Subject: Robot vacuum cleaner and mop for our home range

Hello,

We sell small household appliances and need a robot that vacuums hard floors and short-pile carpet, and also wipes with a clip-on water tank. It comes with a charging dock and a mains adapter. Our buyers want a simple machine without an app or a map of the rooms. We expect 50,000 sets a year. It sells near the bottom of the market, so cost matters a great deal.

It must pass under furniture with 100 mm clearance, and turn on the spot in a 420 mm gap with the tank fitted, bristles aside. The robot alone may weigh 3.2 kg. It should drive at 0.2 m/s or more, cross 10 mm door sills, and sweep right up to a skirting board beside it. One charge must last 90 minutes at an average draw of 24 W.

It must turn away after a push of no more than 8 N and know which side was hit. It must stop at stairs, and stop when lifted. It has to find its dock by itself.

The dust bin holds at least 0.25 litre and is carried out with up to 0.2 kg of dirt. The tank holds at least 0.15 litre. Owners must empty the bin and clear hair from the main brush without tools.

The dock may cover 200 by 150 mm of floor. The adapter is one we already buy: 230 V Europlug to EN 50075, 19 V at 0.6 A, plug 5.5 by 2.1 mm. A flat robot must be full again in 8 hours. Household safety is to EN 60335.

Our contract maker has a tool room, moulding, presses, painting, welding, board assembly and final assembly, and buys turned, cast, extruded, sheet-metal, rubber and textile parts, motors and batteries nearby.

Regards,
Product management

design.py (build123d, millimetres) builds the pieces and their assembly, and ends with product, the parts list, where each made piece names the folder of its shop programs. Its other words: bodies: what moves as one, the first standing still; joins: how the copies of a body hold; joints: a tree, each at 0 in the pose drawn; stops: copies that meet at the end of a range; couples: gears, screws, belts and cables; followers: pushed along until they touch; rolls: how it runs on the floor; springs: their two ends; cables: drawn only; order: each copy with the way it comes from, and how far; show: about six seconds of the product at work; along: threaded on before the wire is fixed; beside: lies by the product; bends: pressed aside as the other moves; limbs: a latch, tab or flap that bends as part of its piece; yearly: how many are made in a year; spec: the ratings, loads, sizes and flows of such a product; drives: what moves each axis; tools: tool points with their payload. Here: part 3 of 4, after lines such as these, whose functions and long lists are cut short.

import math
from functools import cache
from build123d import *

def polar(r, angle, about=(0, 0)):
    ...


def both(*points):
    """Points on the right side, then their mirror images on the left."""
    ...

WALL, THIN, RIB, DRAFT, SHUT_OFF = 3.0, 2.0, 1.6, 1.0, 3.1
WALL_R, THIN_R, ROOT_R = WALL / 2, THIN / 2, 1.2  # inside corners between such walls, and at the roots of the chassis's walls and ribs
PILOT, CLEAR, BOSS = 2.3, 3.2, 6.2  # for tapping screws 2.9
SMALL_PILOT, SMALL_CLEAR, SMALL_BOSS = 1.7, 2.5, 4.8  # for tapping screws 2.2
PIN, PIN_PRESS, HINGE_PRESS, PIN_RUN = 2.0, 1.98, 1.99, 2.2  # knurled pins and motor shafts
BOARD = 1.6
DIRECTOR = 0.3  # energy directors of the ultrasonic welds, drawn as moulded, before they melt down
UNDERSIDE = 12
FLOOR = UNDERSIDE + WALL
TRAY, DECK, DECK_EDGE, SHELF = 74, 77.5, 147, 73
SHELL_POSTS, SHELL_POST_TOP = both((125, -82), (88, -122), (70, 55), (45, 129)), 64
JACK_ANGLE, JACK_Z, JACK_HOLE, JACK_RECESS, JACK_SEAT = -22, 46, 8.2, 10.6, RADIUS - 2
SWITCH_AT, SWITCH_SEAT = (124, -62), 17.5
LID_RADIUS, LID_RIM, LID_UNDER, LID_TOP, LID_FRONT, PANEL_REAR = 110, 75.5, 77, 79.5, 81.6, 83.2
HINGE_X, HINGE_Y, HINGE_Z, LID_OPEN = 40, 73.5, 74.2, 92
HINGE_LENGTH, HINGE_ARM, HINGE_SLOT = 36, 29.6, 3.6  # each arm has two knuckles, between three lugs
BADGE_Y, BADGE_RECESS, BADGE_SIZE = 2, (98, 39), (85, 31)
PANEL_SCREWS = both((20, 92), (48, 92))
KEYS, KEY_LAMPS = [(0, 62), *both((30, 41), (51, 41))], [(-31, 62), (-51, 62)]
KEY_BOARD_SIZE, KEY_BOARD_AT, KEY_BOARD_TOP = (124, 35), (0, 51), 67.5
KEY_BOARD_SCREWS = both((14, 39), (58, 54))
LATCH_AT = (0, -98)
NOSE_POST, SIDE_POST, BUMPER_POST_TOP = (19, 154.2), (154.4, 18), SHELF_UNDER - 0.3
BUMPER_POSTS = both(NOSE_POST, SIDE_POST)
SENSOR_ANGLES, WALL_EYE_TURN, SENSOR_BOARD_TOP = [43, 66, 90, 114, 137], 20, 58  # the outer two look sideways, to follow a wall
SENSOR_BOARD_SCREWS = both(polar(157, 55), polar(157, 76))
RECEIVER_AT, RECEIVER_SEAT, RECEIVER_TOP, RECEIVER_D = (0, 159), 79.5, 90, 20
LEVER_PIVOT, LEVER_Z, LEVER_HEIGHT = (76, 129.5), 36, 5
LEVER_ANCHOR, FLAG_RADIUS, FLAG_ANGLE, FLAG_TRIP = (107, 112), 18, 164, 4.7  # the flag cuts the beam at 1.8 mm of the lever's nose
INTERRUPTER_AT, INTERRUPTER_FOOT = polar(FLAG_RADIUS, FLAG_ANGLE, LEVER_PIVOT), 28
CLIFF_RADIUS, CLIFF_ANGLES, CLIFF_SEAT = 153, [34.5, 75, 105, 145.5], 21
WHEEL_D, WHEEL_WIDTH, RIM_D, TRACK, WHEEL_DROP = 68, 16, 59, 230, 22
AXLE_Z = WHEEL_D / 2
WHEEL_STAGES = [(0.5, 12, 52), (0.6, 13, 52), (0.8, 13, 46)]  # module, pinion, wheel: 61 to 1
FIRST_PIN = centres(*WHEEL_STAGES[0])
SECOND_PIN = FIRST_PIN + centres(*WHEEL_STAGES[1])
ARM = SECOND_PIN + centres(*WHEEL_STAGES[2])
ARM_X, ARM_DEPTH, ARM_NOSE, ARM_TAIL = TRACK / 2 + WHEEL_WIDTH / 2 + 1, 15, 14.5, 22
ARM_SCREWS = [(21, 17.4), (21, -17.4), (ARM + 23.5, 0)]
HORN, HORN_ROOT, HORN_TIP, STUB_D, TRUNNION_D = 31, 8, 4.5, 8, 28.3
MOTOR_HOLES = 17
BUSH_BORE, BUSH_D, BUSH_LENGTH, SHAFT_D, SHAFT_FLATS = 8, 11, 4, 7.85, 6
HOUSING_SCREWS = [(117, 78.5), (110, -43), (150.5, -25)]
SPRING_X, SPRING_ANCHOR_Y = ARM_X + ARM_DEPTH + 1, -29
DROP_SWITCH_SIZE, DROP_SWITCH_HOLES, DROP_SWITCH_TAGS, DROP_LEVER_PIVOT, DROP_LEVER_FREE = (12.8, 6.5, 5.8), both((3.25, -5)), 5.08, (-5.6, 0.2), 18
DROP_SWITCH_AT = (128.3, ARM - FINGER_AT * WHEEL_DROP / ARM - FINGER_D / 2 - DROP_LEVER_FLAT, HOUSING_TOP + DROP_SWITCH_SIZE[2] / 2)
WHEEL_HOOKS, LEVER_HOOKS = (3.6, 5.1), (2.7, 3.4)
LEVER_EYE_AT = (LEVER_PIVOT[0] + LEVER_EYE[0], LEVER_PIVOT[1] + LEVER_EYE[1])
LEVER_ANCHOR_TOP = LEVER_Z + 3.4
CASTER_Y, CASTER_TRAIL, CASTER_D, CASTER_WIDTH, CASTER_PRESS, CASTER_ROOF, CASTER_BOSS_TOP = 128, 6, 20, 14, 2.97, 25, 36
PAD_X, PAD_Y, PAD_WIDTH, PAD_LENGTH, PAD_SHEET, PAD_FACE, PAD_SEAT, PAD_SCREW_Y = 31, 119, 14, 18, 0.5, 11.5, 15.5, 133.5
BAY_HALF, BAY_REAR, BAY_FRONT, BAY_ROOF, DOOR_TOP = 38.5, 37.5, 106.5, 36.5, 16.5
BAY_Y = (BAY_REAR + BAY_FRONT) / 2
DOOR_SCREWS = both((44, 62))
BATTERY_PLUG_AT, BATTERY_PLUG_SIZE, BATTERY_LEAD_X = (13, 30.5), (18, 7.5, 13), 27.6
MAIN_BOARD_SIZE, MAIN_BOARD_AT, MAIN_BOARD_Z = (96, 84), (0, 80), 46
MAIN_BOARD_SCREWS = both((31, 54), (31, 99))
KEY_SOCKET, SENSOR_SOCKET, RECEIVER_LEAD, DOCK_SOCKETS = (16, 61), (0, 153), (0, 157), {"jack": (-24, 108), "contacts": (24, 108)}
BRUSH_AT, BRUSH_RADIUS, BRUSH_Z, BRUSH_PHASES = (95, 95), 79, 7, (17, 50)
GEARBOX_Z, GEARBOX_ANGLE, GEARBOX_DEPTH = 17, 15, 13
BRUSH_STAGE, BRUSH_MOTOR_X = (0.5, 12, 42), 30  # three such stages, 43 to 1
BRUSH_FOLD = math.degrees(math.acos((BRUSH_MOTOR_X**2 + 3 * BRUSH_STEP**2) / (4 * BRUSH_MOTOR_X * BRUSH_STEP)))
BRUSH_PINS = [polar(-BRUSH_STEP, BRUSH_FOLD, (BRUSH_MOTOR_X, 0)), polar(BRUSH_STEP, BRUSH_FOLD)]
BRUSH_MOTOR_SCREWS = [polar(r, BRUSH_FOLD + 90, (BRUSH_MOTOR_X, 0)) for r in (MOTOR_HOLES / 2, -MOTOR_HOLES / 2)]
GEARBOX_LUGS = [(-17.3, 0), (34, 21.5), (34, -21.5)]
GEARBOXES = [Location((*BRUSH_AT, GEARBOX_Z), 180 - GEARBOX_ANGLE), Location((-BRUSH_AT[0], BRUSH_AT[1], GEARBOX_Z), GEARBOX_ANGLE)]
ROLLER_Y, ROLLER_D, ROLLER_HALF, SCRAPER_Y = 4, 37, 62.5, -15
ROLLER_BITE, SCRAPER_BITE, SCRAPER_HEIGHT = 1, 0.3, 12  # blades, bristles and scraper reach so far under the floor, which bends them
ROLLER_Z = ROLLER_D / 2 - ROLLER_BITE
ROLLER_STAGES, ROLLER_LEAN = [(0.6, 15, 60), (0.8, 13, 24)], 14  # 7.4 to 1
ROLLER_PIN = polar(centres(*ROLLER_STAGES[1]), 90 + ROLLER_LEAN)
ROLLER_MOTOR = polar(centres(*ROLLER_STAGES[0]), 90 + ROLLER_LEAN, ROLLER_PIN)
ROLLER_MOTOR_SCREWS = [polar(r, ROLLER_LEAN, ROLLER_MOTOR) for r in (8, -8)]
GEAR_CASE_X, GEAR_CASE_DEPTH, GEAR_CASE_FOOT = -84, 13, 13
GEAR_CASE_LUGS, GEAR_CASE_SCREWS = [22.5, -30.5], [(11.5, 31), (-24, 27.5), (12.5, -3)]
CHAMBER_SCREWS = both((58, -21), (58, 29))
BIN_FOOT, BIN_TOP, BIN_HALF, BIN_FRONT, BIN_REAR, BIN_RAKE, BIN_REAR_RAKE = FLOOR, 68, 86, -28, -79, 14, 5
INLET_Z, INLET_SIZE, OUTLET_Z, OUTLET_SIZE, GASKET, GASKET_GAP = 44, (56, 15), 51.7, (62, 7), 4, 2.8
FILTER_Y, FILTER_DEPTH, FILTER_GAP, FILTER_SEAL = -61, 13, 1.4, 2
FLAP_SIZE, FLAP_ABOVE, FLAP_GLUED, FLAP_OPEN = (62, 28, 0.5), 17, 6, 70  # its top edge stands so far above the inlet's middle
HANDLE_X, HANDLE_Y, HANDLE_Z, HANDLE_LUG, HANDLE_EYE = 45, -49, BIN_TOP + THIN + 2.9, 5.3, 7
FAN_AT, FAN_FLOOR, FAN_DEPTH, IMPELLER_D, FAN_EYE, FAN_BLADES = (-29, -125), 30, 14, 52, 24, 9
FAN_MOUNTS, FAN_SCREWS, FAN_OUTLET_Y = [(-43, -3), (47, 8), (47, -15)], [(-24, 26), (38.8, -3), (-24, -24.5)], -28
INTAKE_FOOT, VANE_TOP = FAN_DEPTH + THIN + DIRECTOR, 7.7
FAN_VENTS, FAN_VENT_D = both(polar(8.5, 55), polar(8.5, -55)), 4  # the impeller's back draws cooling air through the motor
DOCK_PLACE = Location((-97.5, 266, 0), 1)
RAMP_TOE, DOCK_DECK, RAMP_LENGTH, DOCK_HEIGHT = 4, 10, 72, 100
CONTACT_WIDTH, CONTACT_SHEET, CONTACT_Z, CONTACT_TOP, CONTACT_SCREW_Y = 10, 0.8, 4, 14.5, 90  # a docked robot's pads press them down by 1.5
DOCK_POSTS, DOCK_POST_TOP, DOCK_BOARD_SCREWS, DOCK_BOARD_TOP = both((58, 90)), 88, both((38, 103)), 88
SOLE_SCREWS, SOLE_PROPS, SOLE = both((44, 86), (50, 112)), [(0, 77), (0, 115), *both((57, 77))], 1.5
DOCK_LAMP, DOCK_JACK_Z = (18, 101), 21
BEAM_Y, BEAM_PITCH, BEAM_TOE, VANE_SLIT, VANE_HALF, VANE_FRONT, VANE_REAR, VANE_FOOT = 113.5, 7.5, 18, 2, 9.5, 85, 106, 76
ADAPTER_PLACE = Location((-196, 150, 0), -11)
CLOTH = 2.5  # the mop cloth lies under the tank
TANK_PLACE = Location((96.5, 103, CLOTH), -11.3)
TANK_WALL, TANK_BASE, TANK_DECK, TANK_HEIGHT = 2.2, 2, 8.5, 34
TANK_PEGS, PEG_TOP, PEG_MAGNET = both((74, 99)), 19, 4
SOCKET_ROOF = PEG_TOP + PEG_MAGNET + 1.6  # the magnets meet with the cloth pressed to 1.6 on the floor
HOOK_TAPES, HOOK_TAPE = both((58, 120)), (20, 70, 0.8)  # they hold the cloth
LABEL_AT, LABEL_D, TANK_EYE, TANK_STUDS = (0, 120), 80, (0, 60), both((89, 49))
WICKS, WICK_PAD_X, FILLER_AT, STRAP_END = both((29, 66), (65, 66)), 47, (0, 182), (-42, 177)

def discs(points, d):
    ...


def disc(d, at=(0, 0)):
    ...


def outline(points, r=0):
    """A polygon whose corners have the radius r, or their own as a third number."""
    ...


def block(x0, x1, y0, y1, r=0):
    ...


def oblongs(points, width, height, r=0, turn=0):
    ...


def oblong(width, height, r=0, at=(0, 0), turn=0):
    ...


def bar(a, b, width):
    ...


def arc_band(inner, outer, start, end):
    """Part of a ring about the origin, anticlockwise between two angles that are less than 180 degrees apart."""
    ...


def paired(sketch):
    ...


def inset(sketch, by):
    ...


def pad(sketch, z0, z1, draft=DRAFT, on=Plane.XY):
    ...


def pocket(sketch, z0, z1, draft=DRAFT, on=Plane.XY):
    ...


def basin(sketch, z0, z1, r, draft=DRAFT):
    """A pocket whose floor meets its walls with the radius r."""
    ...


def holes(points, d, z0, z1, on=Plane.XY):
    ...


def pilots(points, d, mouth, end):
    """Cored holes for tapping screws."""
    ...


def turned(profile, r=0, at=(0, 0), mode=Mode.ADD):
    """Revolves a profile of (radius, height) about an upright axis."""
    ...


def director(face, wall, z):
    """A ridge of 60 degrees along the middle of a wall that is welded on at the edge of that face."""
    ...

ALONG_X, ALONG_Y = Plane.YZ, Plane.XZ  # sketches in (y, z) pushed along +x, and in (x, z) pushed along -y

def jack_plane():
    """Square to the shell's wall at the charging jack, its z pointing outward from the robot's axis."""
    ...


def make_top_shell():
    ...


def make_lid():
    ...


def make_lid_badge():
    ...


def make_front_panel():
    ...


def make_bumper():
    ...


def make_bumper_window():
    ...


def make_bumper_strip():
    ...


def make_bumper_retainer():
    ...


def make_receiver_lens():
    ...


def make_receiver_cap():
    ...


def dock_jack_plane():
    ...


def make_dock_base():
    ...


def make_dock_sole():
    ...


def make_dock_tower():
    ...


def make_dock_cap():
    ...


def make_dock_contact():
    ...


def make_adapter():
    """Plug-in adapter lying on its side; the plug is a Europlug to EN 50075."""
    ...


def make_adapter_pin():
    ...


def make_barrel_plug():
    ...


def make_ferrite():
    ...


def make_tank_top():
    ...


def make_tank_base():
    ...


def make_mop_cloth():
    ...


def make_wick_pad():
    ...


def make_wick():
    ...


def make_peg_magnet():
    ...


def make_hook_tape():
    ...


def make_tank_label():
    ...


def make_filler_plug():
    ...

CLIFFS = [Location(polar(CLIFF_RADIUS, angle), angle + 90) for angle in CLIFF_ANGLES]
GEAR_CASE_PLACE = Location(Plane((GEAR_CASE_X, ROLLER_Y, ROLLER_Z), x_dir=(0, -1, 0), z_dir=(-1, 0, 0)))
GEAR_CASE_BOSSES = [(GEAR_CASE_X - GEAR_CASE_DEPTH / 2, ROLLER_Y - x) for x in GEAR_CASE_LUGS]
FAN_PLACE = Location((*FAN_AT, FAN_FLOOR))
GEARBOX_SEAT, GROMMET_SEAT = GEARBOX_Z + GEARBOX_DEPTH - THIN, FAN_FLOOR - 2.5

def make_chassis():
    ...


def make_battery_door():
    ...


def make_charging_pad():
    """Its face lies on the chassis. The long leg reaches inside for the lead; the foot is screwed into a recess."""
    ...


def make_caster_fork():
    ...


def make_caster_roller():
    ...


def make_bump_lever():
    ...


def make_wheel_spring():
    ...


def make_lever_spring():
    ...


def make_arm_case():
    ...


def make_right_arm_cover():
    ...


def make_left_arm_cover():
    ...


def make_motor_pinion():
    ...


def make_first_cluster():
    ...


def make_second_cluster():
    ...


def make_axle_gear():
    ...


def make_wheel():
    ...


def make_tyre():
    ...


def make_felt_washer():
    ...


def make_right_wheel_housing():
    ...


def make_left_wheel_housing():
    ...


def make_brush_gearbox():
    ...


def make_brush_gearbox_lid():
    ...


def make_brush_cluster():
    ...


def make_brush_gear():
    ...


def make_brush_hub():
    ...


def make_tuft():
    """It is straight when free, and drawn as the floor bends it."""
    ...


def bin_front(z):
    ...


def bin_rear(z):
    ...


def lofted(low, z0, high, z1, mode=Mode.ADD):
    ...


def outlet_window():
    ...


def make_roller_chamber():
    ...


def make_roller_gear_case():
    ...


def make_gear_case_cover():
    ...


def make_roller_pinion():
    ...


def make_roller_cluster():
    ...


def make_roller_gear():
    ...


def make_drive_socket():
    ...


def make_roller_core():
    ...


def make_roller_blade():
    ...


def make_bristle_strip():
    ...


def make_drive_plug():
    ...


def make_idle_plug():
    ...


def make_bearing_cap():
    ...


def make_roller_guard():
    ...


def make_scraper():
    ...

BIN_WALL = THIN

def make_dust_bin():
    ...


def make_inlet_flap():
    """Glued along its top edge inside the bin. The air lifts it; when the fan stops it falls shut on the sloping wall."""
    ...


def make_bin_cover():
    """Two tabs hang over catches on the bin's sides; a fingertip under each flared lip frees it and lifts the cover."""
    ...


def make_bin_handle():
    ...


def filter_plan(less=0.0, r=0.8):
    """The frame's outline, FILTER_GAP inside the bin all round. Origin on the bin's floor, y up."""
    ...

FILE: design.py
def make_filter_frame():
    with BuildPart() as frame:
        pad(filter_plan(), 0, FILTER_DEPTH, 0.6)
        pocket(filter_plan(1.5), FILTER_DEPTH, 1.5, 0.6)
        pocket(oblongs([(20.4 * k, y) for k in (-2.5, -1.5, -0.5, 0.5, 1.5, 2.5) for y in (14, 37)], 18, 20.4, 1.5), 0, 1.5, 0)
    return frame.part


def make_filter_seal():
    with BuildPart() as foam:
        pad(filter_plan(-FILTER_SEAL, THIN_R + 0.6) - filter_plan(), 0, 3, 0)
    return foam.part


def make_prefilter():
    with BuildPart() as foam:
        pad(filter_plan(1.6), 0, 3, 0)
    return foam.part


def make_fine_filter():
    pleats = [(3.1 * (k - 20), 7.5 * (k % 2)) for k in range(41)]
    with BuildPart() as paper:
        pad(outline([*pleats, *((x, z + 0.9) for x, z in pleats[::-1])]), -47.95, -3.05, 0, ALONG_Y)
    return paper.part


def make_gasket(size, r, web):
    with BuildPart() as gasket:
        pad(oblong(size[0] + 2 * web, size[1] + 2 * web, r + web) - oblong(*size, r), 0, GASKET, 0)
    return gasket.part


def make_inlet_gasket():
    return make_gasket(INLET_SIZE, 5, 4)


def make_outlet_gasket():
    return make_gasket(OUTLET_SIZE, 3, 4)


def volute_plan(wall, end=FAN_OUTLET_Y):
    """A scroll of two half circles that widens clockwise to its outlet."""
    inner, outer = 22 - wall, 36 + wall
    tongue = (inner, -math.sqrt((30 + wall) ** 2 - (inner + 2) ** 2))
    with BuildSketch() as plan:
        with BuildLine():
            ThreePointArc((outer, 0), (2, 34 + wall), (-32 - wall, 0))
            ThreePointArc((-32 - wall, 0), (-2, -30 - wall), tongue)
            Polyline(tongue, (inner, end), (outer, end), (outer, 0))
        make_face()
        fillet(plan.vertices().sort_by_distance((*tongue, 0))[0], 0.6)
    return plan.sketch


def intake_plan():
    mouth = bin_rear(FAN_FLOOR + FAN_DEPTH + THIN) - GASKET_GAP - FAN_AT[1]
    left, right = -37 - FAN_AT[0], 37 - FAN_AT[0]
    return outline([(left, mouth, 4.2), (left, 29, 6), (-18, 14, 12), (-18, -18, 17), (16, -18, 17), (22, 13, 10), (right, 27, 6), (right, mouth, 4.2)])


def make_fan_housing():
    with BuildPart() as housing:
        pad(volute_plan(THIN), 0, FAN_DEPTH)
        pad(discs(FAN_SCREWS, 5.6), 0, FAN_DEPTH)
        for x, y in FAN_MOUNTS:  # forks that take the grommets from the side
            out = x / abs(x)
            pad(bar((x, y), (x - 12 * out, y), 13), 0, THIN, 0)
            pocket(disc(7.5, (x, y)) + bar((x, y), (x + 9 * out, y), 7.2), 0, THIN, 0)
        basin(volute_plan(0, FAN_OUTLET_Y - 2), FAN_DEPTH, THIN, THIN_R)
        holes([(0, 0)], 8.1, 0, THIN)
        holes(FAN_VENTS, FAN_VENT_D, 0, THIN)
        holes(both((MOTOR_HOLES / 2, 0)), 2.2, 0, THIN)
        pilots(FAN_SCREWS, SMALL_PILOT, FAN_DEPTH, 3)
    return housing.part


def make_fan_cover():
    with BuildPart() as cover:
        pad(inset(volute_plan(THIN), 0.2) + intake_plan() + discs(FAN_SCREWS, 5.2), FAN_DEPTH, FAN_DEPTH + THIN, 0)
        pad(inset(intake_plan(), 2.2) - inset(intake_plan(), 3.3), FAN_DEPTH + THIN, FAN_DEPTH + THIN + 1.2, 6)
        director(intake_plan(), THIN, FAN_DEPTH + THIN)
        holes([(0, 0)], FAN_EYE, 0, 20)
        holes(FAN_SCREWS, SMALL_CLEAR, 0, 20)
    return cover.part


def make_intake_duct():
    with BuildPart() as duct:
        pad(intake_plan(), INTAKE_FOOT, INTAKE_FOOT + 13, BIN_REAR_RAKE)
        basin(inset(intake_plan(), THIN), INTAKE_FOOT, INTAKE_FOOT + 11, THIN_R, BIN_REAR_RAKE)
        pocket(outlet_window().moved(Location((-FAN_AT[0], -FAN_FLOOR))), -36, -50, 0, ALONG_Y)
    return duct.part


def make_impeller():
    vane = (disc(37.3, (9.5, 15.5)) - disc(34.7, (9.5, 15.5))) & block(0, 30, -10, 18) & (disc(IMPELLER_D - 0.6) - disc(FAN_EYE + 1))
    with BuildPart() as impeller:
        turned([(1.485, -1), (3, -1), (3.1, 0), (IMPELLER_D / 2, 0), (IMPELLER_D / 2, 1.4), (6, 1.4), (3.2, 2.6), (3, 5), (1.485, 5)])
        with PolarLocations(0, FAN_BLADES):
            pad(vane, 1.4, VANE_TOP)
            pad(inset(vane, 0.4), VANE_TOP, VANE_TOP + DIRECTOR, 30)
    return impeller.part


def make_impeller_shroud():
    with BuildPart() as shroud:
        pad(disc(IMPELLER_D), 0, 1.2, 0)
        pad(disc(FAN_EYE + 0.9), 0, -1)
        holes([(0, 0)], FAN_EYE - 1.4, -1, 1.2)
    return shroud.part


def make_exhaust_duct():
    """In its own frame: origin under the end of the fan's outlet, y up, z the way the air goes."""
    neck, mouth = (9.05, 0, FAN_DEPTH + THIN + 0.05), (20, -0.6, 31)
    section = lambda size, wall: block(-size[0] - wall, size[0] + wall, size[1] - wall, size[2] + wall, 0.2 + wall)
    with BuildPart() as duct:
        pad(section(neck, 1.8), -1, -2.5)
        lofted(section(neck, 1.8), -1, section(mouth, 2), 7.2)
        pad(section(mouth, 2), 7.2, 10, -DRAFT)
        pocket(section(neck, 0), 0, -2.5, -DRAFT)
        lofted(section(neck, 0), 0, section(mouth, 0), 8.5, Mode.SUBTRACT)
        pocket(section(mouth, 0), 8.5, 10, -DRAFT)
    return duct.part


def make_muffler():
    with BuildPart() as foam:
        pad(oblong(44, 36, 2), 0, 3, 0)
    return foam.part


# ---- Circuit boards, bare ----

SENSOR_BOARD_RADII, SENSOR_BOARD_END = (146, 164), 38
DOCK_BOARD_SIZE, DOCK_BOARD_AT = (88, 33), (0, 103.5)


def make_board(size, at, screws, hole):
    with BuildPart() as board:
        pad(oblong(*size, 2), 0, BOARD, 0)
        holes([(x - at[0], y - at[1]) for x, y in screws], hole, 0, BOARD)
    return board.part


def make_main_board():
    return make_board(MAIN_BOARD_SIZE, MAIN_BOARD_AT, MAIN_BOARD_SCREWS, CLEAR)


def make_key_board():
    return make_board(KEY_BOARD_SIZE, KEY_BOARD_AT, KEY_BOARD_SCREWS, SMALL_CLEAR)


def make_dock_board():
    with BuildPart() as board:
        add(make_board(DOCK_BOARD_SIZE, DOCK_BOARD_AT, DOCK_BOARD_SCREWS, SMALL_CLEAR))
        pocket(block(-VANE_HALF - 2, VANE_HALF + 2, -30, VANE_REAR + 1 - DOCK_BOARD_AT[1], 1.5), 0, BOARD, 0)  # the cap's vanes pass through
    return board.part


def make_sensor_board():
    with BuildPart() as board:
        pad(arc_band(*SENSOR_BOARD_RADII, SENSOR_BOARD_END, 180 - SENSOR_BOARD_END), 0, BOARD, 0)
        holes(SENSOR_BOARD_SCREWS, SMALL_CLEAR, 0, BOARD)
        holes(BUMPER_POSTS[::2], 10.4, 0, BOARD)
    return board.part


# ---- Bought parts, to their catalogue sizes ----

MOTORS = {  # can diameter and length, spigot diameter and height, shaft diameter and its two ends, screw size and spacing
    "wheel": (24.4, 30.8, 6.4, 1.7, 2, 6, -37, 3, MOTOR_HOLES),
    "brush": (32, 19.5, 6.4, 1.7, 2, 5.8, -18, 2, MOTOR_HOLES),
    "roller": (27.7, 38, 10, 1.8, 2.3, 12.4, -36, 2.5, 16),
    "fan": (28, 14, 8, 1.8, 3, 9, -13, 2, MOTOR_HOLES),
}
TAGS = {"wheel": 4, "brush": 2, "roller": 2}  # lengths of the solder tags


def make_motor(kind):
    d, length, spigot, height, shaft, _, tail, screw, spacing = MOTORS[kind]
    with BuildPart() as motor:
        turned([(0, -length), (d / 2, -length, 0.6), (d / 2, 0, 1), (spigot / 2, 0), (spigot / 2, height), (0, height)])
        holes([(0, 0)], shaft + 0.04, tail - 0.1, height)
        holes(both((spacing / 2, 0)), screw, -3.5, 0)
        if kind in TAGS:
            pad(oblongs([(0, d / 2 - 3.5), (0, 3.5 - d / 2)], 2.4, 0.5), -length, -length - TAGS[kind], 0)
        if kind == "fan":
            holes(FAN_VENTS, FAN_VENT_D, -length, 0)
    return motor.part


def make_motor_shaft(kind):
    shaft, tip, tail = MOTORS[kind][4:7]
    with BuildPart() as rotor:
        turned([(0, tail), (shaft / 2, tail), (shaft / 2, tip - 0.2), (shaft / 2 - 0.2, tip), (0, tip)])
    return rotor.part


def make_ring(bore, d, length):
    with BuildPart() as ring:
        pad(disc(d) - disc(bore) if bore else disc(d), 0, length, 0)
    return ring.part


def make_encoder_board():
    with BuildPart() as board:
        pad(disc(23) - disc(4) - oblongs(both((8.7, 0)), 0.5, 2.4), 0, 1, 0)
        for angle in (45, -45):
            pad(oblong(1.6, 4, 0, polar(8.6, angle), angle), 0, -3, 0)
    return board.part


def make_tapping_screw(d, length):
    head, height = {2.2: (4.2, 1.83), 2.9: (5.5, 2.41)}[d]
    with BuildPart() as screw:
        turned([(0, -length), (0.1 * d, -length), (d / 2, 0.8 * d - length), (d / 2, 0), (head / 2, 0), (head / 2, 0.58 * height), (0.33 * head, height), (0, height)])
        pocket(oblong(0.55 * head, 0.13 * head) + oblong(0.13 * head, 0.55 * head), height, 0.45 * height, 0)
    return screw.part


def make_pan_screw(d, length):
    head, height = {2: (4, 1.6), 2.5: (5, 2.1), 3: (5.6, 2.4)}[d]
    with BuildPart() as screw:
        turned([(0, -length), (0.38 * d, -length), (d / 2, 0.12 * d - length), (d / 2, 0), (head / 2, 0), (head / 2, 0.45 * height), (0.29 * head, height), (0, height)])
        pocket(oblong(0.5 * head, 0.13 * head) + oblong(0.13 * head, 0.5 * head), height, 0.42 * height, 0)
    return screw.part


def make_dowel(d, length, edge=None):
    with BuildPart() as dowel:
        pad(disc(d), 0, length, 0)
        chamfer(dowel.edges().filter_by(GeomType.CIRCLE), edge or 0.1 * d)
    return dowel.part


def make_grommet():
    with BuildPart() as grommet:
        turned([(2.5, 0), (5.5, 0, 0.8), (5.5, 2.5), (3.75, 2.5), (3.75, 4.5), (5.5, 4.5), (5.5, 7, 0.8), (2.5, 7)])
    return grommet.part


def make_battery():
    with BuildPart() as pack:  # four 18650 cells side by side in a sleeve, with the protection board on top
        pad(discs([(18.4 * k, 9.6) for k in (-1.5, -0.5, 0.5, 1.5)], 19.2) + oblong(55, 17, 0, (0, 9.6)), -33.5, 33.5, 0, ALONG_Y)
        pad(oblong(44, 22, 1), 18, 22.4, 0)
    return pack.part


def make_battery_plug():
    with BuildPart() as plug:  # both halves, mated
        pad(oblong(*BATTERY_PLUG_SIZE[:2], 0.8), 0, BATTERY_PLUG_SIZE[2], 0)
    return plug.part


def make_microswitch():
    """It lies on its side, with its lever toward +y."""
    length, height, width = DROP_SWITCH_SIZE
    with BuildPart() as switch:
        pad(block(-length / 2, length / 2, -height, 0), -width / 2, width / 2, 0)
        holes(DROP_SWITCH_HOLES, 2, -width / 2, width / 2)
        holes([DROP_LEVER_PIVOT], 1.3, -2.05, 2.05)
        pad(oblongs([(DROP_SWITCH_TAGS * k, -height - 1.5) for k in (-1, 0, 1)], 0.5, 3), -0.45, 0.45, 0)
    return switch.part


def make_switch_lever():
    with BuildPart() as lever:
        pad(disc(1.2, DROP_LEVER_PIVOT) + bar(DROP_LEVER_PIVOT, polar(12.5, DROP_LEVER_FREE, DROP_LEVER_PIVOT), 0.3), -2, 2, 0)
    return lever.part


def make_interrupter():
    with BuildPart() as fork:
        pad(oblong(12.4, 6), 0, 10, 0)
        pocket(oblong(3.6, 7), 3, 10, 0)
    return fork.part


def make_cliff_sensor():
    with BuildPart() as sensor:
        pad(oblong(16, 8), 0, 10, 0)
        pad(discs(both((3.4, 0)), 4.6), 0, -2, 15)
    return sensor.part


def make_ir_receiver():
    with BuildPart() as receiver:
        pad(oblong(6, 4), -1, 3, 0)
    return receiver.part


def make_latch():
    with BuildPart() as latch:
        pad(oblong(9.8, 8.8, 0.5), 0, -14, 0)
        pad(outline([(-5.5, -WALL), (-4.9, -10), (4.9, -10), (5.5, -WALL)]), -2, 2, 0, ALONG_Y)  # snap wings
        pad(oblong(13, 11, 1), 0, 0.8, 0)
        pocket(oblong(7.6, 6), 0.8, -5, 0)
    return latch.part


def make_latch_jaws():
    with BuildPart() as jaws:
        pad(paired(outline([(2.4, -5), (3.2, -5), (3.2, -0.4), (2.2, -0.4), (1.2, -1.6), (1.2, -2.3), (2.4, -2.3)])) + block(-3.2, 3.2, -5.8, -5), -2.5, 2.5, 0, ALONG_Y)
    return jaws.part


def make_rocker_switch():
    with BuildPart() as switch:
        pad(oblong(19, 12.7), 0, -11, 0)
        pad(oblongs(both((3.5, 0)), 0.8, 4.8), -11, -17.1, 0)
        pad(outline([(-9.9, -THIN), (-9.5, -8), (9.5, -8), (9.9, -THIN)]), -2, 2, 0, ALONG_Y)  # snap wings
        pad(oblong(21, 15), 0, 2, 0)
        pad(outline([(-7.8, 2), (7.9, 2), (8.3, 5.09), (-8.3, 3.08)]), -5, 5, 0, ALONG_Y)
    return switch.part


def make_jack():
    with BuildPart() as jack:
        turned([(0, -13), (3.25, -13), (3.25, -8), (4, -8), (4, 0), (5, 0), (5, 2), (2.85, 2), (2.85, -8), (1, -8), (1, 1), (0, 1)])
    return jack.part


def make_jack_nut():
    with BuildPart() as nut:
        with BuildSketch():
            RegularPolygon(6.5, 6, major_radius=False)
            Circle(4, mode=Mode.SUBTRACT)
        extrude(amount=4)
    return nut.part


def make_lamp():
    with BuildPart() as lamp:
        turned([(0, 0), (1.9, 0), (1.9, 1), (1.5, 1), (1.5, 5.16, 1.45), (0, 5.16)])
        pad(oblongs(both((1.25, 0)), 0.5, 0.5), 0, DOCK_BOARD_TOP - DOCK_HEIGHT + 5, 0)
    return lamp.part


# ---- Where the pieces stand ----

FLIP = Rot(180, 0, 0)
ARMS = [Location(Plane((side * ARM_X, ARM, AXLE_Z), x_dir=(0, -1, 0), z_dir=(side, 0, 0))) for side in (1, -1)]
FILTER_PLACE = Location(Plane((0, FILTER_Y, BIN_FOOT + BIN_WALL), x_dir=(1, 0, 0), z_dir=(0, -1, 0)))
EXHAUST_PLACE = FAN_PLACE * Location(Plane((29, FAN_OUTLET_Y, 0), x_dir=(1, 0, 0), z_dir=(0, -1, 0)))
DROP_SWITCHES = [Location(spot, (0, 0 if spot[0] > 0 else 180, 0)) for spot in both(DROP_SWITCH_AT)]
FLAP_PLACE = Location((0, bin_front(INLET_Z) - BIN_WALL, INLET_Z), (90 - BIN_RAKE, 0, 0)) * Location((0, FLAP_ABOVE))
DOCK_JACK_SEAT = -0.43
FERRITE_PLACE = Location(Plane((-217, 398, 6.5), z_dir=(0.75, 0.66, 0)))


def meshed(driver, turn, driven, stage):
    """The angle at which a wheel stands in mesh with its pinion, which is turned by turn."""
    line = math.degrees(math.atan2(driven[1] - driver[1], driven[0] - driver[0]))
    return line + 180 + (180 - (turn - line) * stage[1]) / stage[2]


def train(axes, stages, turn=0.0):
    turns = [turn]
    for driver, driven, stage in zip(axes, axes[1:], stages):
        turns.append(meshed(driver, turns[-1], driven, stage))
    return turns


def train_to(axes, stages, last):
    """The angles of a train whose output stands at last."""
    start = train(axes, stages)[-1]
    return train(axes, stages, (last - start) / (train(axes, stages, 1)[-1] - start))


def at(points, z, flip=False):
    return [Location((*p[:2], z)) * (FLIP if flip else Location()) for p in points]


def on(places, points, z, flip=False):
    return [place * spot for place in places for spot in at(points, z, flip)]


def between(a, b):
    return Location(Plane(a, z_dir=Vector(b) - Vector(a)))


WHEEL_AXES = [(0, 0), (FIRST_PIN, 0), (SECOND_PIN, 0), (ARM, 0)]
BRUSH_AXES = [(BRUSH_MOTOR_X, 0), *BRUSH_PINS, (0, 0)]
ROLLER_AXES = [ROLLER_MOTOR, ROLLER_PIN, (0, 0)]

WHEEL_TURNS, ROLLER_TURNS = train_to(WHEEL_AXES, WHEEL_STAGES, 0), train_to(ROLLER_AXES, ROLLER_STAGES, 45)
BRUSH_TURNS = [train_to(BRUSH_AXES, [BRUSH_STAGE] * 3, phase - box.orientation.Z) for phase, box in zip(BRUSH_PHASES, GEARBOXES)]
WHEEL_SPRING_ENDS = [((side * SPRING_X, SPRING_ANCHOR_Y + WHEEL_HOOKS[0], AXLE_Z + HORN), (side * SPRING_X, ARM - WHEEL_HOOKS[1], AXLE_Z + HORN)) for side in (1, -1)]
LEVER_PULL = math.degrees(math.atan2(LEVER_ANCHOR[1] - LEVER_EYE_AT[1], LEVER_ANCHOR[0] - LEVER_EYE_AT[0]))
LEVER_SPRING_ENDS = list(zip(both((*polar(-LEVER_HOOKS[0], LEVER_PULL, LEVER_ANCHOR), LEVER_Z)), both((*polar(LEVER_HOOKS[1], LEVER_PULL, LEVER_EYE_AT), LEVER_Z))))


def wheel_shaft(k, z=0.0):
    return [arm * Location((*WHEEL_AXES[k], z), WHEEL_TURNS[k]) for arm in ARMS]


def brush_shaft(k, z=0.0):
    return [box * Location((*BRUSH_AXES[k], z), turns[k]) for box, turns in zip(GEARBOXES, BRUSH_TURNS)]


def roller_shaft(k, z=0.0):
    return GEAR_CASE_PLACE * Location((*ROLLER_AXES[k], z), ROLLER_TURNS[k])


if __name__ == "__main__":
    screw, long_screw, small_screw = make_tapping_screw(2.9, 9.5), make_tapping_screw(2.9, 13), make_tapping_screw(2.2, 6.5)
    m2, m25, m3 = make_pan_screw(2, 4), make_pan_screw(2.5, 5), make_pan_screw(3, 5)
    pin_12, pin_16, hinge_pin = make_dowel(PIN, 12), make_dowel(PIN, 16), make_dowel(PIN, HINGE_LENGTH)
    bush, washer, jack, nut = make_ring(BUSH_BORE, BUSH_D, BUSH_LENGTH), make_ring(3.2, 7, 0.5), make_jack(), make_jack_nut()
    pinion, brush_cluster = make_motor_pinion(), make_brush_cluster()
    hubs = brush_shaft(3, BRUSH_Z - GEARBOX_Z)
    roller = roller_shaft(2, GEAR_CASE_X)
    sideways = Rot(0, 90, 0)

    def copies(piece, places):
        return [place * piece for place in places]

    assembly = Compound(children=[
        make_chassis(),  # Chassis-1
        make_top_shell(),  # Top shell-1
        *copies(screw, at(SHELL_POSTS, SHELL_POST_TOP - THIN, True)),  # Shell screw
        make_front_panel(),  # Front panel-1
        *copies(small_screw, at(PANEL_SCREWS, TRAY - WALL, True)),  # Panel screw
        make_lid(),  # Lid-1
        Location((0, BADGE_Y, LID_TOP - 0.8)) * make_lid_badge(),  # Lid badge-1
        *copies(hinge_pin, [Location((x - HINGE_LENGTH / 2, HINGE_Y, HINGE_Z)) * sideways for x in (HINGE_X, -HINGE_X)]),  # Hinge pin
        Location((*LATCH_AT, TRAY)) * make_latch(),  # Lid latch-1
        Location((*LATCH_AT, TRAY)) * make_latch_jaws(),  # Latch jaws-1
        Location((*KEY_BOARD_AT, KEY_BOARD_TOP - BOARD)) * make_key_board(),  # Key board-1
        *copies(small_screw, at(KEY_BOARD_SCREWS, KEY_BOARD_TOP - BOARD, True)),  # Key board screw
        *copies(make_ring(7.2, 8, LID_UNDER - KEY_BOARD_TOP), at(KEYS, KEY_BOARD_TOP)),  # Touch electrode
        jack_plane() * Location((0, 0, JACK_SEAT)) * jack,  # Charging jack-1
        jack_plane() * Location((0, 0, JACK_SEAT - 5.61)) * nut,  # Jack nut-1
        make_bumper(),  # Bumper-1
        make_bumper_window(),  # Bumper window-1
        make_bumper_strip(),  # Bumper strip-1
        make_bumper_retainer(),  # Bumper retainer-1
        *copies(screw, at(BUMPER_POSTS, BUMPER_POST_TOP - THIN, True)),  # Bumper screw
        Location((*RECEIVER_AT, RECEIVER_SEAT)) * make_receiver_lens(),  # Receiver lens-1
        Location((*RECEIVER_AT, RECEIVER_TOP - THIN)) * make_receiver_cap(),  # Receiver cap-1
        Location((*RECEIVER_LEAD, RECEIVER_SEAT)) * make_ir_receiver(),  # Infrared receiver-1
        Location((0, 0, SENSOR_BOARD_TOP), (0, 180, 0)) * make_sensor_board(),  # Sensor board-1
        *copies(small_screw, at(SENSOR_BOARD_SCREWS, SENSOR_BOARD_TOP - BOARD, True)),  # Sensor board screw
        *copies(make_bump_lever(), [Location((x, y, LEVER_Z), (0, 0 if x > 0 else 180, 0)) for x, y in both(LEVER_PIVOT)]),  # Bump lever
        *copies(washer, at(both(LEVER_PIVOT), LEVER_Z + LEVER_HEIGHT / 2 + 0.3)),  # Lever washer
        *copies(small_screw, at(both(LEVER_PIVOT), LEVER_Z + LEVER_HEIGHT / 2 + 0.8)),  # Lever screw
        *copies(make_lever_spring(), [between(*ends) for ends in LEVER_SPRING_ENDS]),  # Lever spring
        *copies(washer, at(both(LEVER_ANCHOR), LEVER_ANCHOR_TOP)),  # Lever anchor washer
        *copies(small_screw, at(both(LEVER_ANCHOR), LEVER_ANCHOR_TOP + 0.5)),  # Lever anchor screw
        *copies(make_interrupter(), [Location((x, y, INTERRUPTER_FOOT), FLAG_ANGLE * x / abs(x)) for x, y in both(INTERRUPTER_AT)]),  # Bump sensor
        *copies(make_cliff_sensor(), on(CLIFFS, [(0, 0)], CLIFF_SEAT)),  # Cliff sensor
        *copies(make_arm_case(), ARMS),  # Arm case
        ARMS[0] * make_right_arm_cover(),  # Right arm cover-1
        ARMS[1] * make_left_arm_cover(),  # Left arm cover-1
        *copies(small_screw, on(ARMS, ARM_SCREWS, ARM_DEPTH + THIN)),  # Arm screw
        *copies(make_motor("wheel"), [arm * Rot(0, 0, 90) for arm in ARMS]),  # Wheel motor
        *copies(make_motor_shaft("wheel"), wheel_shaft(0)),  # Wheel motor rotor
        *copies(m3, on(ARMS, [(0, MOTOR_HOLES / 2), (0, -MOTOR_HOLES / 2)], THIN)),  # Wheel motor screw
        *copies(make_encoder_board(), on(ARMS, [(0, 0)], -33.8)),  # Wheel encoder
        *copies(make_ring(1.98, 13, 2.5), wheel_shaft(0, -36.8)),  # Encoder magnet
        *copies(pinion, wheel_shaft(0, 2.2) + brush_shaft(0, 9.3)),  # Motor pinion
        *copies(pin_16, on(ARMS, WHEEL_AXES[1:3], 0.5)),  # Arm gear pin
        *copies(make_first_cluster(), wheel_shaft(1)),  # First cluster
        *copies(make_second_cluster(), wheel_shaft(2)),  # Second cluster
        *copies(make_axle_gear(), wheel_shaft(3)),  # Axle gear
        *copies(bush, on(ARMS, [(ARM, 0)], 0) + on(ARMS, [(ARM, 0)], ARM_DEPTH + THIN - BUSH_LENGTH)),  # Axle bush
        *copies(make_felt_washer(), on(ARMS, [(ARM, 0)], -1)),  # Felt washer
        *copies(make_wheel(), wheel_shaft(3, TRACK / 2 - ARM_X)),  # Wheel
        *copies(make_tyre(), wheel_shaft(3, TRACK / 2 - ARM_X)),  # Tyre
        *copies(screw, on(ARMS, [(ARM, 0)], TRACK / 2 - ARM_X - 1, True)),  # Wheel screw
        make_right_wheel_housing(),  # Right wheel housing-1
        make_left_wheel_housing(),  # Left wheel housing-1
        *copies(screw, at(both(*HOUSING_SCREWS), AXLE_Z + WALL)),  # Housing screw
        *copies(make_wheel_spring(), [between(*ends) for ends in WHEEL_SPRING_ENDS]),  # Wheel spring
        *copies(washer, at(both((SPRING_X, SPRING_ANCHOR_Y)), AXLE_Z + HORN + 2)),  # Spring anchor washer
        *copies(screw, at(both((SPRING_X, SPRING_ANCHOR_Y)), AXLE_Z + HORN + 2.5)),  # Spring anchor screw
        *copies(make_microswitch(), DROP_SWITCHES),  # Drop switch
        *copies(make_switch_lever(), DROP_SWITCHES),  # Drop switch lever
        Location((0, CASTER_Y)) * make_caster_fork(),  # Caster fork-1
        Location((0, CASTER_Y - CASTER_TRAIL, CASTER_D / 2)) * sideways * make_caster_roller(),  # Caster roller-1
        Location((-10, CASTER_Y - CASTER_TRAIL, CASTER_D / 2)) * sideways * make_dowel(3, 20),  # Caster pin-1
        Location((0, CASTER_Y, CASTER_BOSS_TOP + 0.3)) * make_ring(4.3, 9, 0.8),  # Caster washer-1
        Location((0, CASTER_Y, CASTER_BOSS_TOP + 1.1)) * screw,  # Caster screw-1
        *copies(make_brush_gearbox(), GEARBOXES),  # Brush gearbox
        *copies(make_brush_gearbox_lid(), GEARBOXES),  # Brush gearbox lid
        *copies(long_screw, on(GEARBOXES, GEARBOX_LUGS, GEARBOX_DEPTH + THIN)),  # Gearbox screw
        *copies(make_motor("brush"), [box * Location((BRUSH_MOTOR_X, 0, GEARBOX_DEPTH + THIN), BRUSH_FOLD + 90) * FLIP for box in GEARBOXES]),  # Brush motor
        *copies(make_motor_shaft("brush"), [place * FLIP for place in brush_shaft(0, GEARBOX_DEPTH + THIN)]),  # Brush motor rotor
        *copies(m2, on(GEARBOXES, BRUSH_MOTOR_SCREWS, GEARBOX_DEPTH, True)),  # Brush motor screw
        *copies(pin_16, on(GEARBOXES, BRUSH_PINS, -1.3)),  # Brush gear pin
        *copies(brush_cluster, brush_shaft(1, 5.8) + brush_shaft(2, 2.3)),  # Brush cluster
        *copies(bush, on(GEARBOXES, [(0, 0)], -5.5)),  # Brush bush
        *copies(make_brush_gear(), brush_shaft(3)),  # Brush gear
        *copies(make_brush_hub(), hubs),  # Brush hub
        *copies(make_tuft(), [hub * Rot(0, 0, 120 * k) for hub in hubs for k in range(3)]),  # Bristle tuft
        *copies(small_screw, on(hubs, [(0, 0)], -2.5, True)),  # Brush screw
        make_roller_chamber(),  # Roller chamber-1
        *copies(screw, at(CHAMBER_SCREWS, UNDERSIDE, True)),  # Chamber screw
        GEAR_CASE_PLACE * make_roller_gear_case(),  # Roller gear case-1
        GEAR_CASE_PLACE * make_gear_case_cover(),  # Gear case cover-1
        *copies(small_screw, on([GEAR_CASE_PLACE], GEAR_CASE_SCREWS, GEAR_CASE_DEPTH + THIN)),  # Gear cover screw
        *copies(screw, at(GEAR_CASE_BOSSES, ROLLER_Z + GEAR_CASE_FOOT + 2.65)),  # Gear case screw
        GEAR_CASE_PLACE * Location((*ROLLER_MOTOR, 0), ROLLER_LEAN) * make_motor("roller"),  # Roller motor-1
        roller_shaft(0) * make_motor_shaft("roller"),  # Roller motor rotor-1
        *copies(m25, on([GEAR_CASE_PLACE], ROLLER_MOTOR_SCREWS, THIN)),  # Roller motor screw
        roller_shaft(0, 7.5) * make_roller_pinion(),  # Roller pinion-1
        GEAR_CASE_PLACE * Location((*ROLLER_PIN, -1.3)) * pin_16,  # Roller gear pin-1
        roller_shaft(1) * make_roller_cluster(),  # Roller cluster-1
        roller_shaft(2) * make_roller_gear(),  # Roller gear-1
        *copies(bush, [GEAR_CASE_PLACE * Location((0, 0, z)) for z in (-6, -2)]),  # Roller bush
        roller_shaft(2) * make_drive_socket(),  # Drive socket-1
        roller_shaft(2, -11.9) * FLIP * small_screw,  # Socket screw-1
        roller * make_roller_core(),  # Roller core-1
        *copies(make_roller_blade(), [roller * Rot(0, 0, a) for a in (0, 180)]),  # Roller blade
        *copies(make_bristle_strip(), [roller * Rot(0, 0, a) for a in (90, 270)]),  # Bristle strip
        roller * Location((0, 0, ROLLER_HALF)) * make_drive_plug(),  # Drive plug-1
        roller * Location((0, 0, -ROLLER_HALF)) * FLIP * make_idle_plug(),  # Idle plug-1
        Location((ROLLER_HALF + THIN + 0.5, ROLLER_Y, ROLLER_Z)) * sideways * make_bearing_cap(),  # Bearing cap-1
        make_roller_guard(),  # Roller guard-1
        Location(Plane((0, SCRAPER_Y + 1, SCRAPER_HEIGHT / 2 - SCRAPER_BITE), x_dir=(1, 0, 0), z_dir=(0, -1, 0))) * make_scraper(),  # Scraper-1
        Location((0, bin_front(INLET_Z) + GASKET_GAP, INLET_Z), (90 - BIN_RAKE, 0, 0)) * make_inlet_gasket(),  # Inlet gasket-1
        make_dust_bin(),  # Dust bin-1
        FLAP_PLACE * make_inlet_flap(),  # Inlet flap-1
        make_bin_cover(),  # Bin cover-1
        Location((0, HANDLE_Y, HANDLE_Z)) * make_bin_handle(),  # Bin handle-1
        *copies(pin_12, [Location((x, HANDLE_Y, HANDLE_Z)) * sideways for x in (HANDLE_X - HANDLE_LUG, HANDLE_LUG - HANDLE_X - 12)]),  # Handle pin
        FILTER_PLACE * make_filter_frame(),  # Filter frame-1
        FILTER_PLACE * Location((0, 0, 2)) * make_filter_seal(),  # Filter seal-1
        FILTER_PLACE * Location((0, 0, 1.5)) * make_prefilter(),  # Prefilter-1
        FILTER_PLACE * Location((0, 0, 4.5)) * make_fine_filter(),  # Fine filter-1
        Location((0, bin_rear(OUTLET_Z) - GASKET_GAP, OUTLET_Z), (BIN_REAR_RAKE - 90, 0, 0)) * make_outlet_gasket(),  # Outlet gasket-1
        FAN_PLACE * make_fan_housing(),  # Fan housing-1
        FAN_PLACE * make_fan_cover(),  # Fan cover-1
        FAN_PLACE * make_intake_duct(),  # Intake duct-1
        *copies(small_screw, on([FAN_PLACE], FAN_SCREWS, FAN_DEPTH + THIN)),  # Fan cover screw
        FAN_PLACE * make_motor("fan"),  # Fan motor-1
        FAN_PLACE * make_motor_shaft("fan"),  # Fan motor rotor-1
        *copies(m2, on([FAN_PLACE], both((MOTOR_HOLES / 2, 0)), THIN)),  # Fan motor screw
        FAN_PLACE * Location((0, 0, 4.2)) * make_impeller(),  # Impeller-1
        FAN_PLACE * Location((0, 0, 4.2 + VANE_TOP + DIRECTOR)) * make_impeller_shroud(),  # Impeller shroud-1
        *copies(make_grommet(), on([FAN_PLACE], FAN_MOUNTS, GROMMET_SEAT - FAN_FLOOR)),  # Fan grommet
        *copies(washer, on([FAN_PLACE], FAN_MOUNTS, GROMMET_SEAT - FAN_FLOOR + 7)),  # Fan washer
        *copies(small_screw, on([FAN_PLACE], FAN_MOUNTS, GROMMET_SEAT - FAN_FLOOR + 7.5)),  # Fan screw
        EXHAUST_PLACE * make_exhaust_duct(),  # Exhaust duct-1
        EXHAUST_PLACE * Location((0, 15.2, 10)) * make_muffler(),  # Muffler-1
        Location((*MAIN_BOARD_AT, MAIN_BOARD_Z)) * make_main_board(),  # Main board-1
        *copies(screw, at(MAIN_BOARD_SCREWS, MAIN_BOARD_Z + BOARD)),  # Main board screw
        Location((0, BAY_Y, DOOR_TOP)) * make_battery(),  # Battery-1
        Location((*BATTERY_PLUG_AT, FLOOR)) * make_battery_plug(),  # Battery plug-1
        make_battery_door(),  # Battery door-1
        *copies(screw, at(DOOR_SCREWS, DOOR_TOP - THIN, True)),  # Door screw
        *copies(make_charging_pad(), [Location((x, PAD_Y, PAD_FACE), 90) for x in (PAD_X, -PAD_X)]),  # Charging pad
        *copies(screw, at(both((PAD_X, PAD_SCREW_Y)), PAD_SEAT, True)),  # Pad screw
        Location((*SWITCH_AT, SWITCH_SEAT)) * FLIP * make_rocker_switch(),  # Main switch-1
        *copies(make_dowel(10, 3, 0.2), at([(x, -y) for x, y in TANK_PEGS], SOCKET_ROOF)),  # Tank magnet
        DOCK_PLACE * make_dock_base(),  # Dock base-1
        DOCK_PLACE * make_dock_sole(),  # Dock sole-1
        *copies(small_screw, on([DOCK_PLACE], SOLE_SCREWS, DOCK_DECK - THIN - SOLE, True)),  # Sole screw
        DOCK_PLACE * make_dock_tower(),  # Dock tower-1
        DOCK_PLACE * make_dock_cap(),  # Dock cap-1
        *copies(screw, on([DOCK_PLACE], DOCK_POSTS, DOCK_POST_TOP - THIN, True)),  # Dock screw
        *copies(make_dock_contact(), [DOCK_PLACE * Location((x, CONTACT_SCREW_Y, CONTACT_Z), -90) for x in (PAD_X, -PAD_X)]),  # Dock contact
        *copies(small_screw, on([DOCK_PLACE], both((PAD_X, CONTACT_SCREW_Y)), CONTACT_Z, True)),  # Contact screw
        DOCK_PLACE * Location((*DOCK_BOARD_AT, DOCK_BOARD_TOP), (0, 180, 0)) * make_dock_board(),  # Dock board-1
        *copies(small_screw, on([DOCK_PLACE], DOCK_BOARD_SCREWS, DOCK_BOARD_TOP - BOARD, True)),  # Dock board screw
        DOCK_PLACE * Location((*DOCK_LAMP, DOCK_HEIGHT - 5)) * make_lamp(),  # Dock lamp-1
        DOCK_PLACE * Location(dock_jack_plane()) * Location((0, 0, DOCK_JACK_SEAT)) * jack,  # Dock jack-1
        DOCK_PLACE * Location(dock_jack_plane()) * Location((0, 0, DOCK_JACK_SEAT - 6.7)) * nut,  # Dock jack nut-1
        DOCK_PLACE * Location(dock_jack_plane()) * Location((0, 0, DOCK_JACK_SEAT + 2)) * make_barrel_plug(),  # Barrel plug-1
        FERRITE_PLACE * make_ferrite(),  # Ferrite-1
        ADAPTER_PLACE * make_adapter(),  # Adapter-1
        *copies(make_adapter_pin(), [ADAPTER_PLACE * Location((-43, -12, 21 + z), (0, -90, 0)) for z in (9.5, -9.5)]),  # Adapter pin
        TANK_PLACE * make_tank_base(),  # Tank base-1
        TANK_PLACE * make_tank_top(),  # Tank top-1
        *copies(make_wick(), on([TANK_PLACE], WICKS, 0)),  # Wick
        *copies(make_wick_pad(), on([TANK_PLACE], both((WICK_PAD_X, 0)), TANK_DECK - 1)),  # Wick pad
        TANK_PLACE * Location((*LABEL_AT, TANK_DECK - 0.3)) * make_tank_label(),  # Tank label-1
        TANK_PLACE * Location((*FILLER_AT, TANK_HEIGHT)) * make_filler_plug(),  # Filler plug-1
        *copies(make_hook_tape(), on([TANK_PLACE], HOOK_TAPES, 0)),  # Hook tape
        *copies(make_peg_magnet(), on([TANK_PLACE], TANK_PEGS, PEG_TOP)),  # Peg magnet
        *copies(small_screw, on([TANK_PLACE], TANK_PEGS, PEG_TOP + THIN)),  # Tank screw
        *copies(make_tapping_screw(2.2, 4.5), on([TANK_PLACE], TANK_STUDS, TANK_DECK)),  # Tank stud screw
        TANK_PLACE * Location((0, 0, -CLOTH)) * make_mop_cloth(),  # Mop cloth-1
    ])


# ---- The product ----


def names(piece, *numbers):
    return [f"{piece}-{n}" for n in numbers]


def every(piece, count):
    return names(piece, *range(1, count + 1))


def nth(piece, k, each):
    """The copies of a piece that belong to unit k, where each unit has so many."""
    return names(piece, *range(k * each + 1, (k + 1) * each + 1))


def ones(*pieces):
    return [f"{piece}-1" for piece in pieces]


def point(place, x=0.0, y=0.0, z=0.0):
    return list((place * Location((x, y, z))).position)


def way(place, x=0.0, y=0.0, z=1.0):
    return [b - a for a, b in zip(point(place), point(place, x, y, z))]


def put(copies, source=None, travel=100):
    return {"put": [copies] if isinstance(copies, str) else copies, **({"from": source, "travel": travel} if source else {})}


def hinge(name, on, moves, at, axis, **more):
    return {"name": name, "type": "hinge", "on": on, "moves": moves, "at": list(at), "axis": axis, **more}


def mesh(follows, drive, stage, pinion, wheel):
    return {"follows": follows, "drive": drive, "ratio": -stage[2] / stage[1], "between": [pinion, wheel]}


def motor(kind, name, grams):
    screw, spacing = MOTORS[kind][7:]
    threads = [{"male": False, "d": screw, "pitch": {2: 0.4, 2.5: 0.45, 3: 0.5}[screw], "from": [x, 0, 0], "to": [x, 0, -3.5]} for x in (spacing / 2, -spacing / 2)]
    title, name = kind.capitalize() + " motor", name + ", knurled shaft"
    return {title: {"bought": name, "finish": "yellow paint" if kind == "brush" else "zinc steel", "material": "steel", "grams": grams, "threads": threads},
            title + " rotor": {"bought": name, "finish": "steel", "material": "steel"}}


CHAMPAGNE, BLACK, GLOSS, GREY, NATURAL, SMOKE = "#c6c2b0 paint", "#1e1f22 plastic", "#14161c plastic", "#50565e plastic", "#ecebe2 plastic", "#45434f plastic"
MADE = {
    ("ABS", CHAMPAGNE): ["Top shell", "Bumper"],
    ("ABS", BLACK): ["Chassis", "Bumper retainer", "Receiver cap", "Battery door", "Arm case", "Right arm cover", "Left arm cover", "Wheel", "Right wheel housing", "Left wheel housing",
                     "Brush gearbox", "Roller chamber", "Roller gear case", "Gear case cover", "Roller guard", "Fan housing", "Fan cover", "Intake duct",
                     "Impeller", "Impeller shroud", "Exhaust duct", "Dock sole"],
    ("ABS", "#444b55 plastic"): ["Dock base", "Dock cap"],
    ("ABS", GREY): ["Dust bin", "Bin cover", "Roller core"],
    ("ABS", "#e8b820 plastic"): ["Bin handle", "Filter frame"],
    ("ABS", SMOKE): ["Tank top", "Tank base"],  # a smoked, clear grade
    ("PC", "#20242c plastic"): ["Lid"],
    ("PC", "#32343a plastic"): ["Lid badge"],
    ("PC", "#5e4749 plastic"): ["Front panel"],
    ("PC", GLOSS): ["Bumper window"],  # dyed: black to the eye, clear to infrared
    ("PC", "#2b2b2d plastic"): ["Dock tower"],  # dyed likewise
    ("PC", "clear"): ["Receiver lens"],
    ("acetal (POM)", NATURAL): ["Motor pinion", "Second cluster", "Brush cluster", "Roller pinion", "Roller gear", "Bump lever", "Caster roller", "Bearing cap", "Drive socket"],
    ("acetal (POM)", BLACK): ["Caster fork", "Brush gearbox lid"],
    ("PA6", NATURAL): ["First cluster", "Axle gear", "Brush gear", "Roller cluster", "Drive plug", "Idle plug"],
    ("TPE", "#3a3c40 plastic"): ["Tyre", "Bumper strip", "Roller blade"],  # the tyre in a soft grade, 50 Shore A
    ("TPU", BLACK): ["Brush hub"],
    ("silicone", "#4a4f5c plastic"): ["Filler plug"],
    ("PET", "#c9cde0 plastic"): ["Wick pad"],
    ("PET", "white plastic"): ["Tank label"],
    ("rubber NBR", "black rubber"): ["Scraper", "Inlet flap"],
    ("felt", "white felt"): ["Felt washer", "Wick"],
    ("felt", "blue felt"): ["Mop cloth"],  # a microfibre felt, in which the hook tape catches
    ("foam", "dark grey foam"): ["Prefilter", "Filter seal", "Inlet gasket", "Outlet gasket", "Muffler"],
    ("brass C260", "nickel"): ["Charging pad"],
    ("phosphor bronze", "nickel"): ["Dock contact"],
    ("spring steel", "zinc steel"): ["Wheel spring", "Lever spring"],
    ("FR4", "green"): ["Main board", "Key board", "Sensor board", "Dock board"],
}
STANDARD = {
    "TAPPING 2.9x9.5": ["Shell screw", "Bumper screw", "Wheel screw", "Housing screw", "Spring anchor screw", "Caster screw", "Chamber screw",
                        "Gear case screw", "Main board screw", "Door screw", "Pad screw", "Dock screw"],
    "TAPPING 2.9x13": ["Gearbox screw"], "TAPPING 2.2x4.5": ["Tank stud screw"],
    "TAPPING 2.2x6.5": ["Panel screw", "Key board screw", "Sensor board screw", "Arm screw", "Brush screw", "Gear cover screw", "Socket screw", "Fan cover screw", "Contact screw",
                        "Dock board screw", "Sole screw", "Tank screw", "Lever screw", "Lever anchor screw", "Fan screw"],
    "ISO7045 M2x4": ["Brush motor screw", "Fan motor screw"], "ISO7045 M2.5x5": ["Roller motor screw"], "ISO7045 M3x5": ["Wheel motor screw"],  # all with a nylon locking patch
    "ISO7089 M3": ["Lever washer", "Lever anchor washer", "Spring anchor washer", "Fan washer"], "ISO7089 M4": ["Caster washer"], "ISO4035 M8x1": ["Jack nut", "Dock jack nut"],
    "JACK 5.5x2.1": ["Charging jack", "Dock jack"], "SWITCH rocker": ["Main switch"], "MAGNET 10x3": ["Tank magnet"],
}
PINS = {"2 x 12": ["Handle pin"], "2 x 16": ["Arm gear pin", "Brush gear pin", "Roller gear pin"], "2 x 36": ["Hinge pin"], "3 x 20": ["Caster pin"]}
MICROSWITCH = "subminiature microswitch 12.8 x 5.8 with hinge lever, 30 V 0.1 A"
ADAPTER, LATCH = "plug-in adapter 230 V to 19 V 0.6 A, double insulated, with Europlug and lead", "push-push latch 10 x 9"
UNITS = {  # what is bought, its finish, material and grams
    "Battery": ("Li-ion battery pack 4S1P 18650, 14.4 V 2.6 Ah, with protection board and thermistor", "blue plastic", "PVC", 200),
    "Battery plug": ("in-line plug and socket, three poles, 7 A, keyed and latched", NATURAL, "PA6", 3),
    "Peg magnet": ("neodymium ring magnet 12 x 4, counterbored, epoxy coated", BLACK, "neodymium", 3),
    "Hook tape": ("self-adhesive hook tape 20 x 70", BLACK, "PA6", 0.6),
    "Wheel encoder": ("Hall encoder board for a 370 motor, two channels, with suppression capacitors", "green", "FR4", 2),
    "Encoder magnet": ("encoder magnet disc 13 x 2 x 2.5, 14 poles", "dark grey", "ferrite", 1.5),  # an odd number of pole pairs puts the two Hall switches in quadrature
    **dict.fromkeys(("Axle bush", "Roller bush", "Brush bush"), ("sintered bronze bush 8 x 11 x 4", "bronze", "sintered bronze", 1.2)),
    "Drop switch": (MICROSWITCH, BLACK, "PBT", 0.6),
    "Drop switch lever": (MICROSWITCH, "steel", "stainless steel", 0.1),
    "Bump sensor": ("slotted photo interrupter, 3.6 mm gap, 3.3 V, with its resistor and three-core lead", BLACK, "PC", 1),
    "Cliff sensor": ("infrared reflective cliff sensor 16 x 8, 3.3 V, with its resistor and three-core lead", BLACK, "PC", 2),
    "Infrared receiver": ("infrared receiver 38 kHz, top view, with lead", BLACK, "epoxy", 0.4),
    "Dock lamp": ("green indicator LED, 3 mm, 2 V 20 mA", "#2f6b4a plastic", "epoxy", 0.06),
    "Touch electrode": ("touch key sensing spring 8 x 10, tinned", "tin", "steel", 0.3),
    "Lid latch": (LATCH, BLACK, "acetal (POM)", 1.3),
    "Latch jaws": (LATCH, NATURAL, "acetal (POM)", 0.2),
    "Bristle tuft": ("nylon bristle tuft, 58 long", "#55504a plastic", "PA6", 0.4),
    "Bristle strip": ("nylon strip brush, dovetail back, 125 long", BLACK, "PA6", 3),
    "Fine filter": ("pleated HEPA filter paper 124 x 45 x 8", "white", "paper", 5),
    "Fan grommet": ("rubber anti-vibration grommet 5 x 7.5 x 11", "black rubber", "rubber NBR", 0.5),
    "Adapter": (ADAPTER, "#41454d plastic", "PC-ABS V0", 90),
    "Adapter pin": (ADAPTER, "nickel", "brass", 1),
    "Barrel plug": ("DC plug 5.5 x 2.1, moulded on the adapter's lead", BLACK, "PVC", 4),
    "Ferrite": ("ferrite sleeve 13 x 22, moulded on the adapter's lead", BLACK, "ferrite", 8),
}
pieces = {name: {"folder": name.lower().replace(" ", "_"), "material": material, "finish": finish} for (material, finish), some in MADE.items() for name in some}
pieces |= {name: {"bought": standard} for standard, some in STANDARD.items() for name in some}
pieces |= {name: {"bought": f"hardened steel pin {size}, knurled where it is pressed in", "finish": "steel", "material": "steel"} for size, some in PINS.items() for name in some}
pieces |= {name: dict(zip(("bought", "finish", "material", "grams"), unit)) for name, unit in UNITS.items()}
pieces |= motor("wheel", "brushed DC motor RS-370, 12 V 3 W, 4600 rpm, with rear shaft", 52) | motor("brush", "brushed DC motor RF-500, 12 V 1 W, 6900 rpm", 45)
pieces |= motor("roller", "brushed DC motor RS-385, 12 V 8 W, 8100 rpm", 78) | motor("fan", "brushless DC motor 28 x 14 with vented ends and built-in driver, 14.4 V 15 W, 14000 rpm", 48)
for name in ("Dock contact", "Latch jaws", "Bristle tuft", "Bristle strip"):
    pieces[name]["flexible"] = True

X, UP, DOWN = [1, 0, 0], [0, 0, 1], [0, 0, -1]
LEFT, AHEAD, BEHIND = [-1, 0, 0], [0, 1, 0], [0, -1, 0]
bodies = {
    "chassis": ones("Chassis"),
    "bumper": ones("Bumper", "Bumper window", "Bumper strip", "Bumper retainer", "Receiver lens", "Receiver cap", "Infrared receiver", "Sensor board") + every("Bumper screw", 4) + every("Sensor board screw", 4),
    "lid": ones("Lid", "Lid badge"),
    "bin": ones("Dust bin", "Inlet flap", "Bin cover", "Filter frame", "Filter seal", "Prefilter", "Fine filter") + every("Handle pin", 2),
    "bin handle": ones("Bin handle"),
    "caster": ones("Caster fork", "Caster pin", "Caster washer", "Caster screw"),
    "caster roller": ones("Caster roller"),
    "roller": ones("Roller gear", "Drive socket", "Socket screw", "Roller core", "Drive plug", "Idle plug") + every("Roller blade", 2) + every("Bristle strip", 2),
    "roller cluster": ones("Roller cluster"),
    "roller rotor": ones("Roller motor rotor", "Roller pinion"),
    "fan": ones("Fan motor rotor", "Impeller", "Impeller shroud"),
}
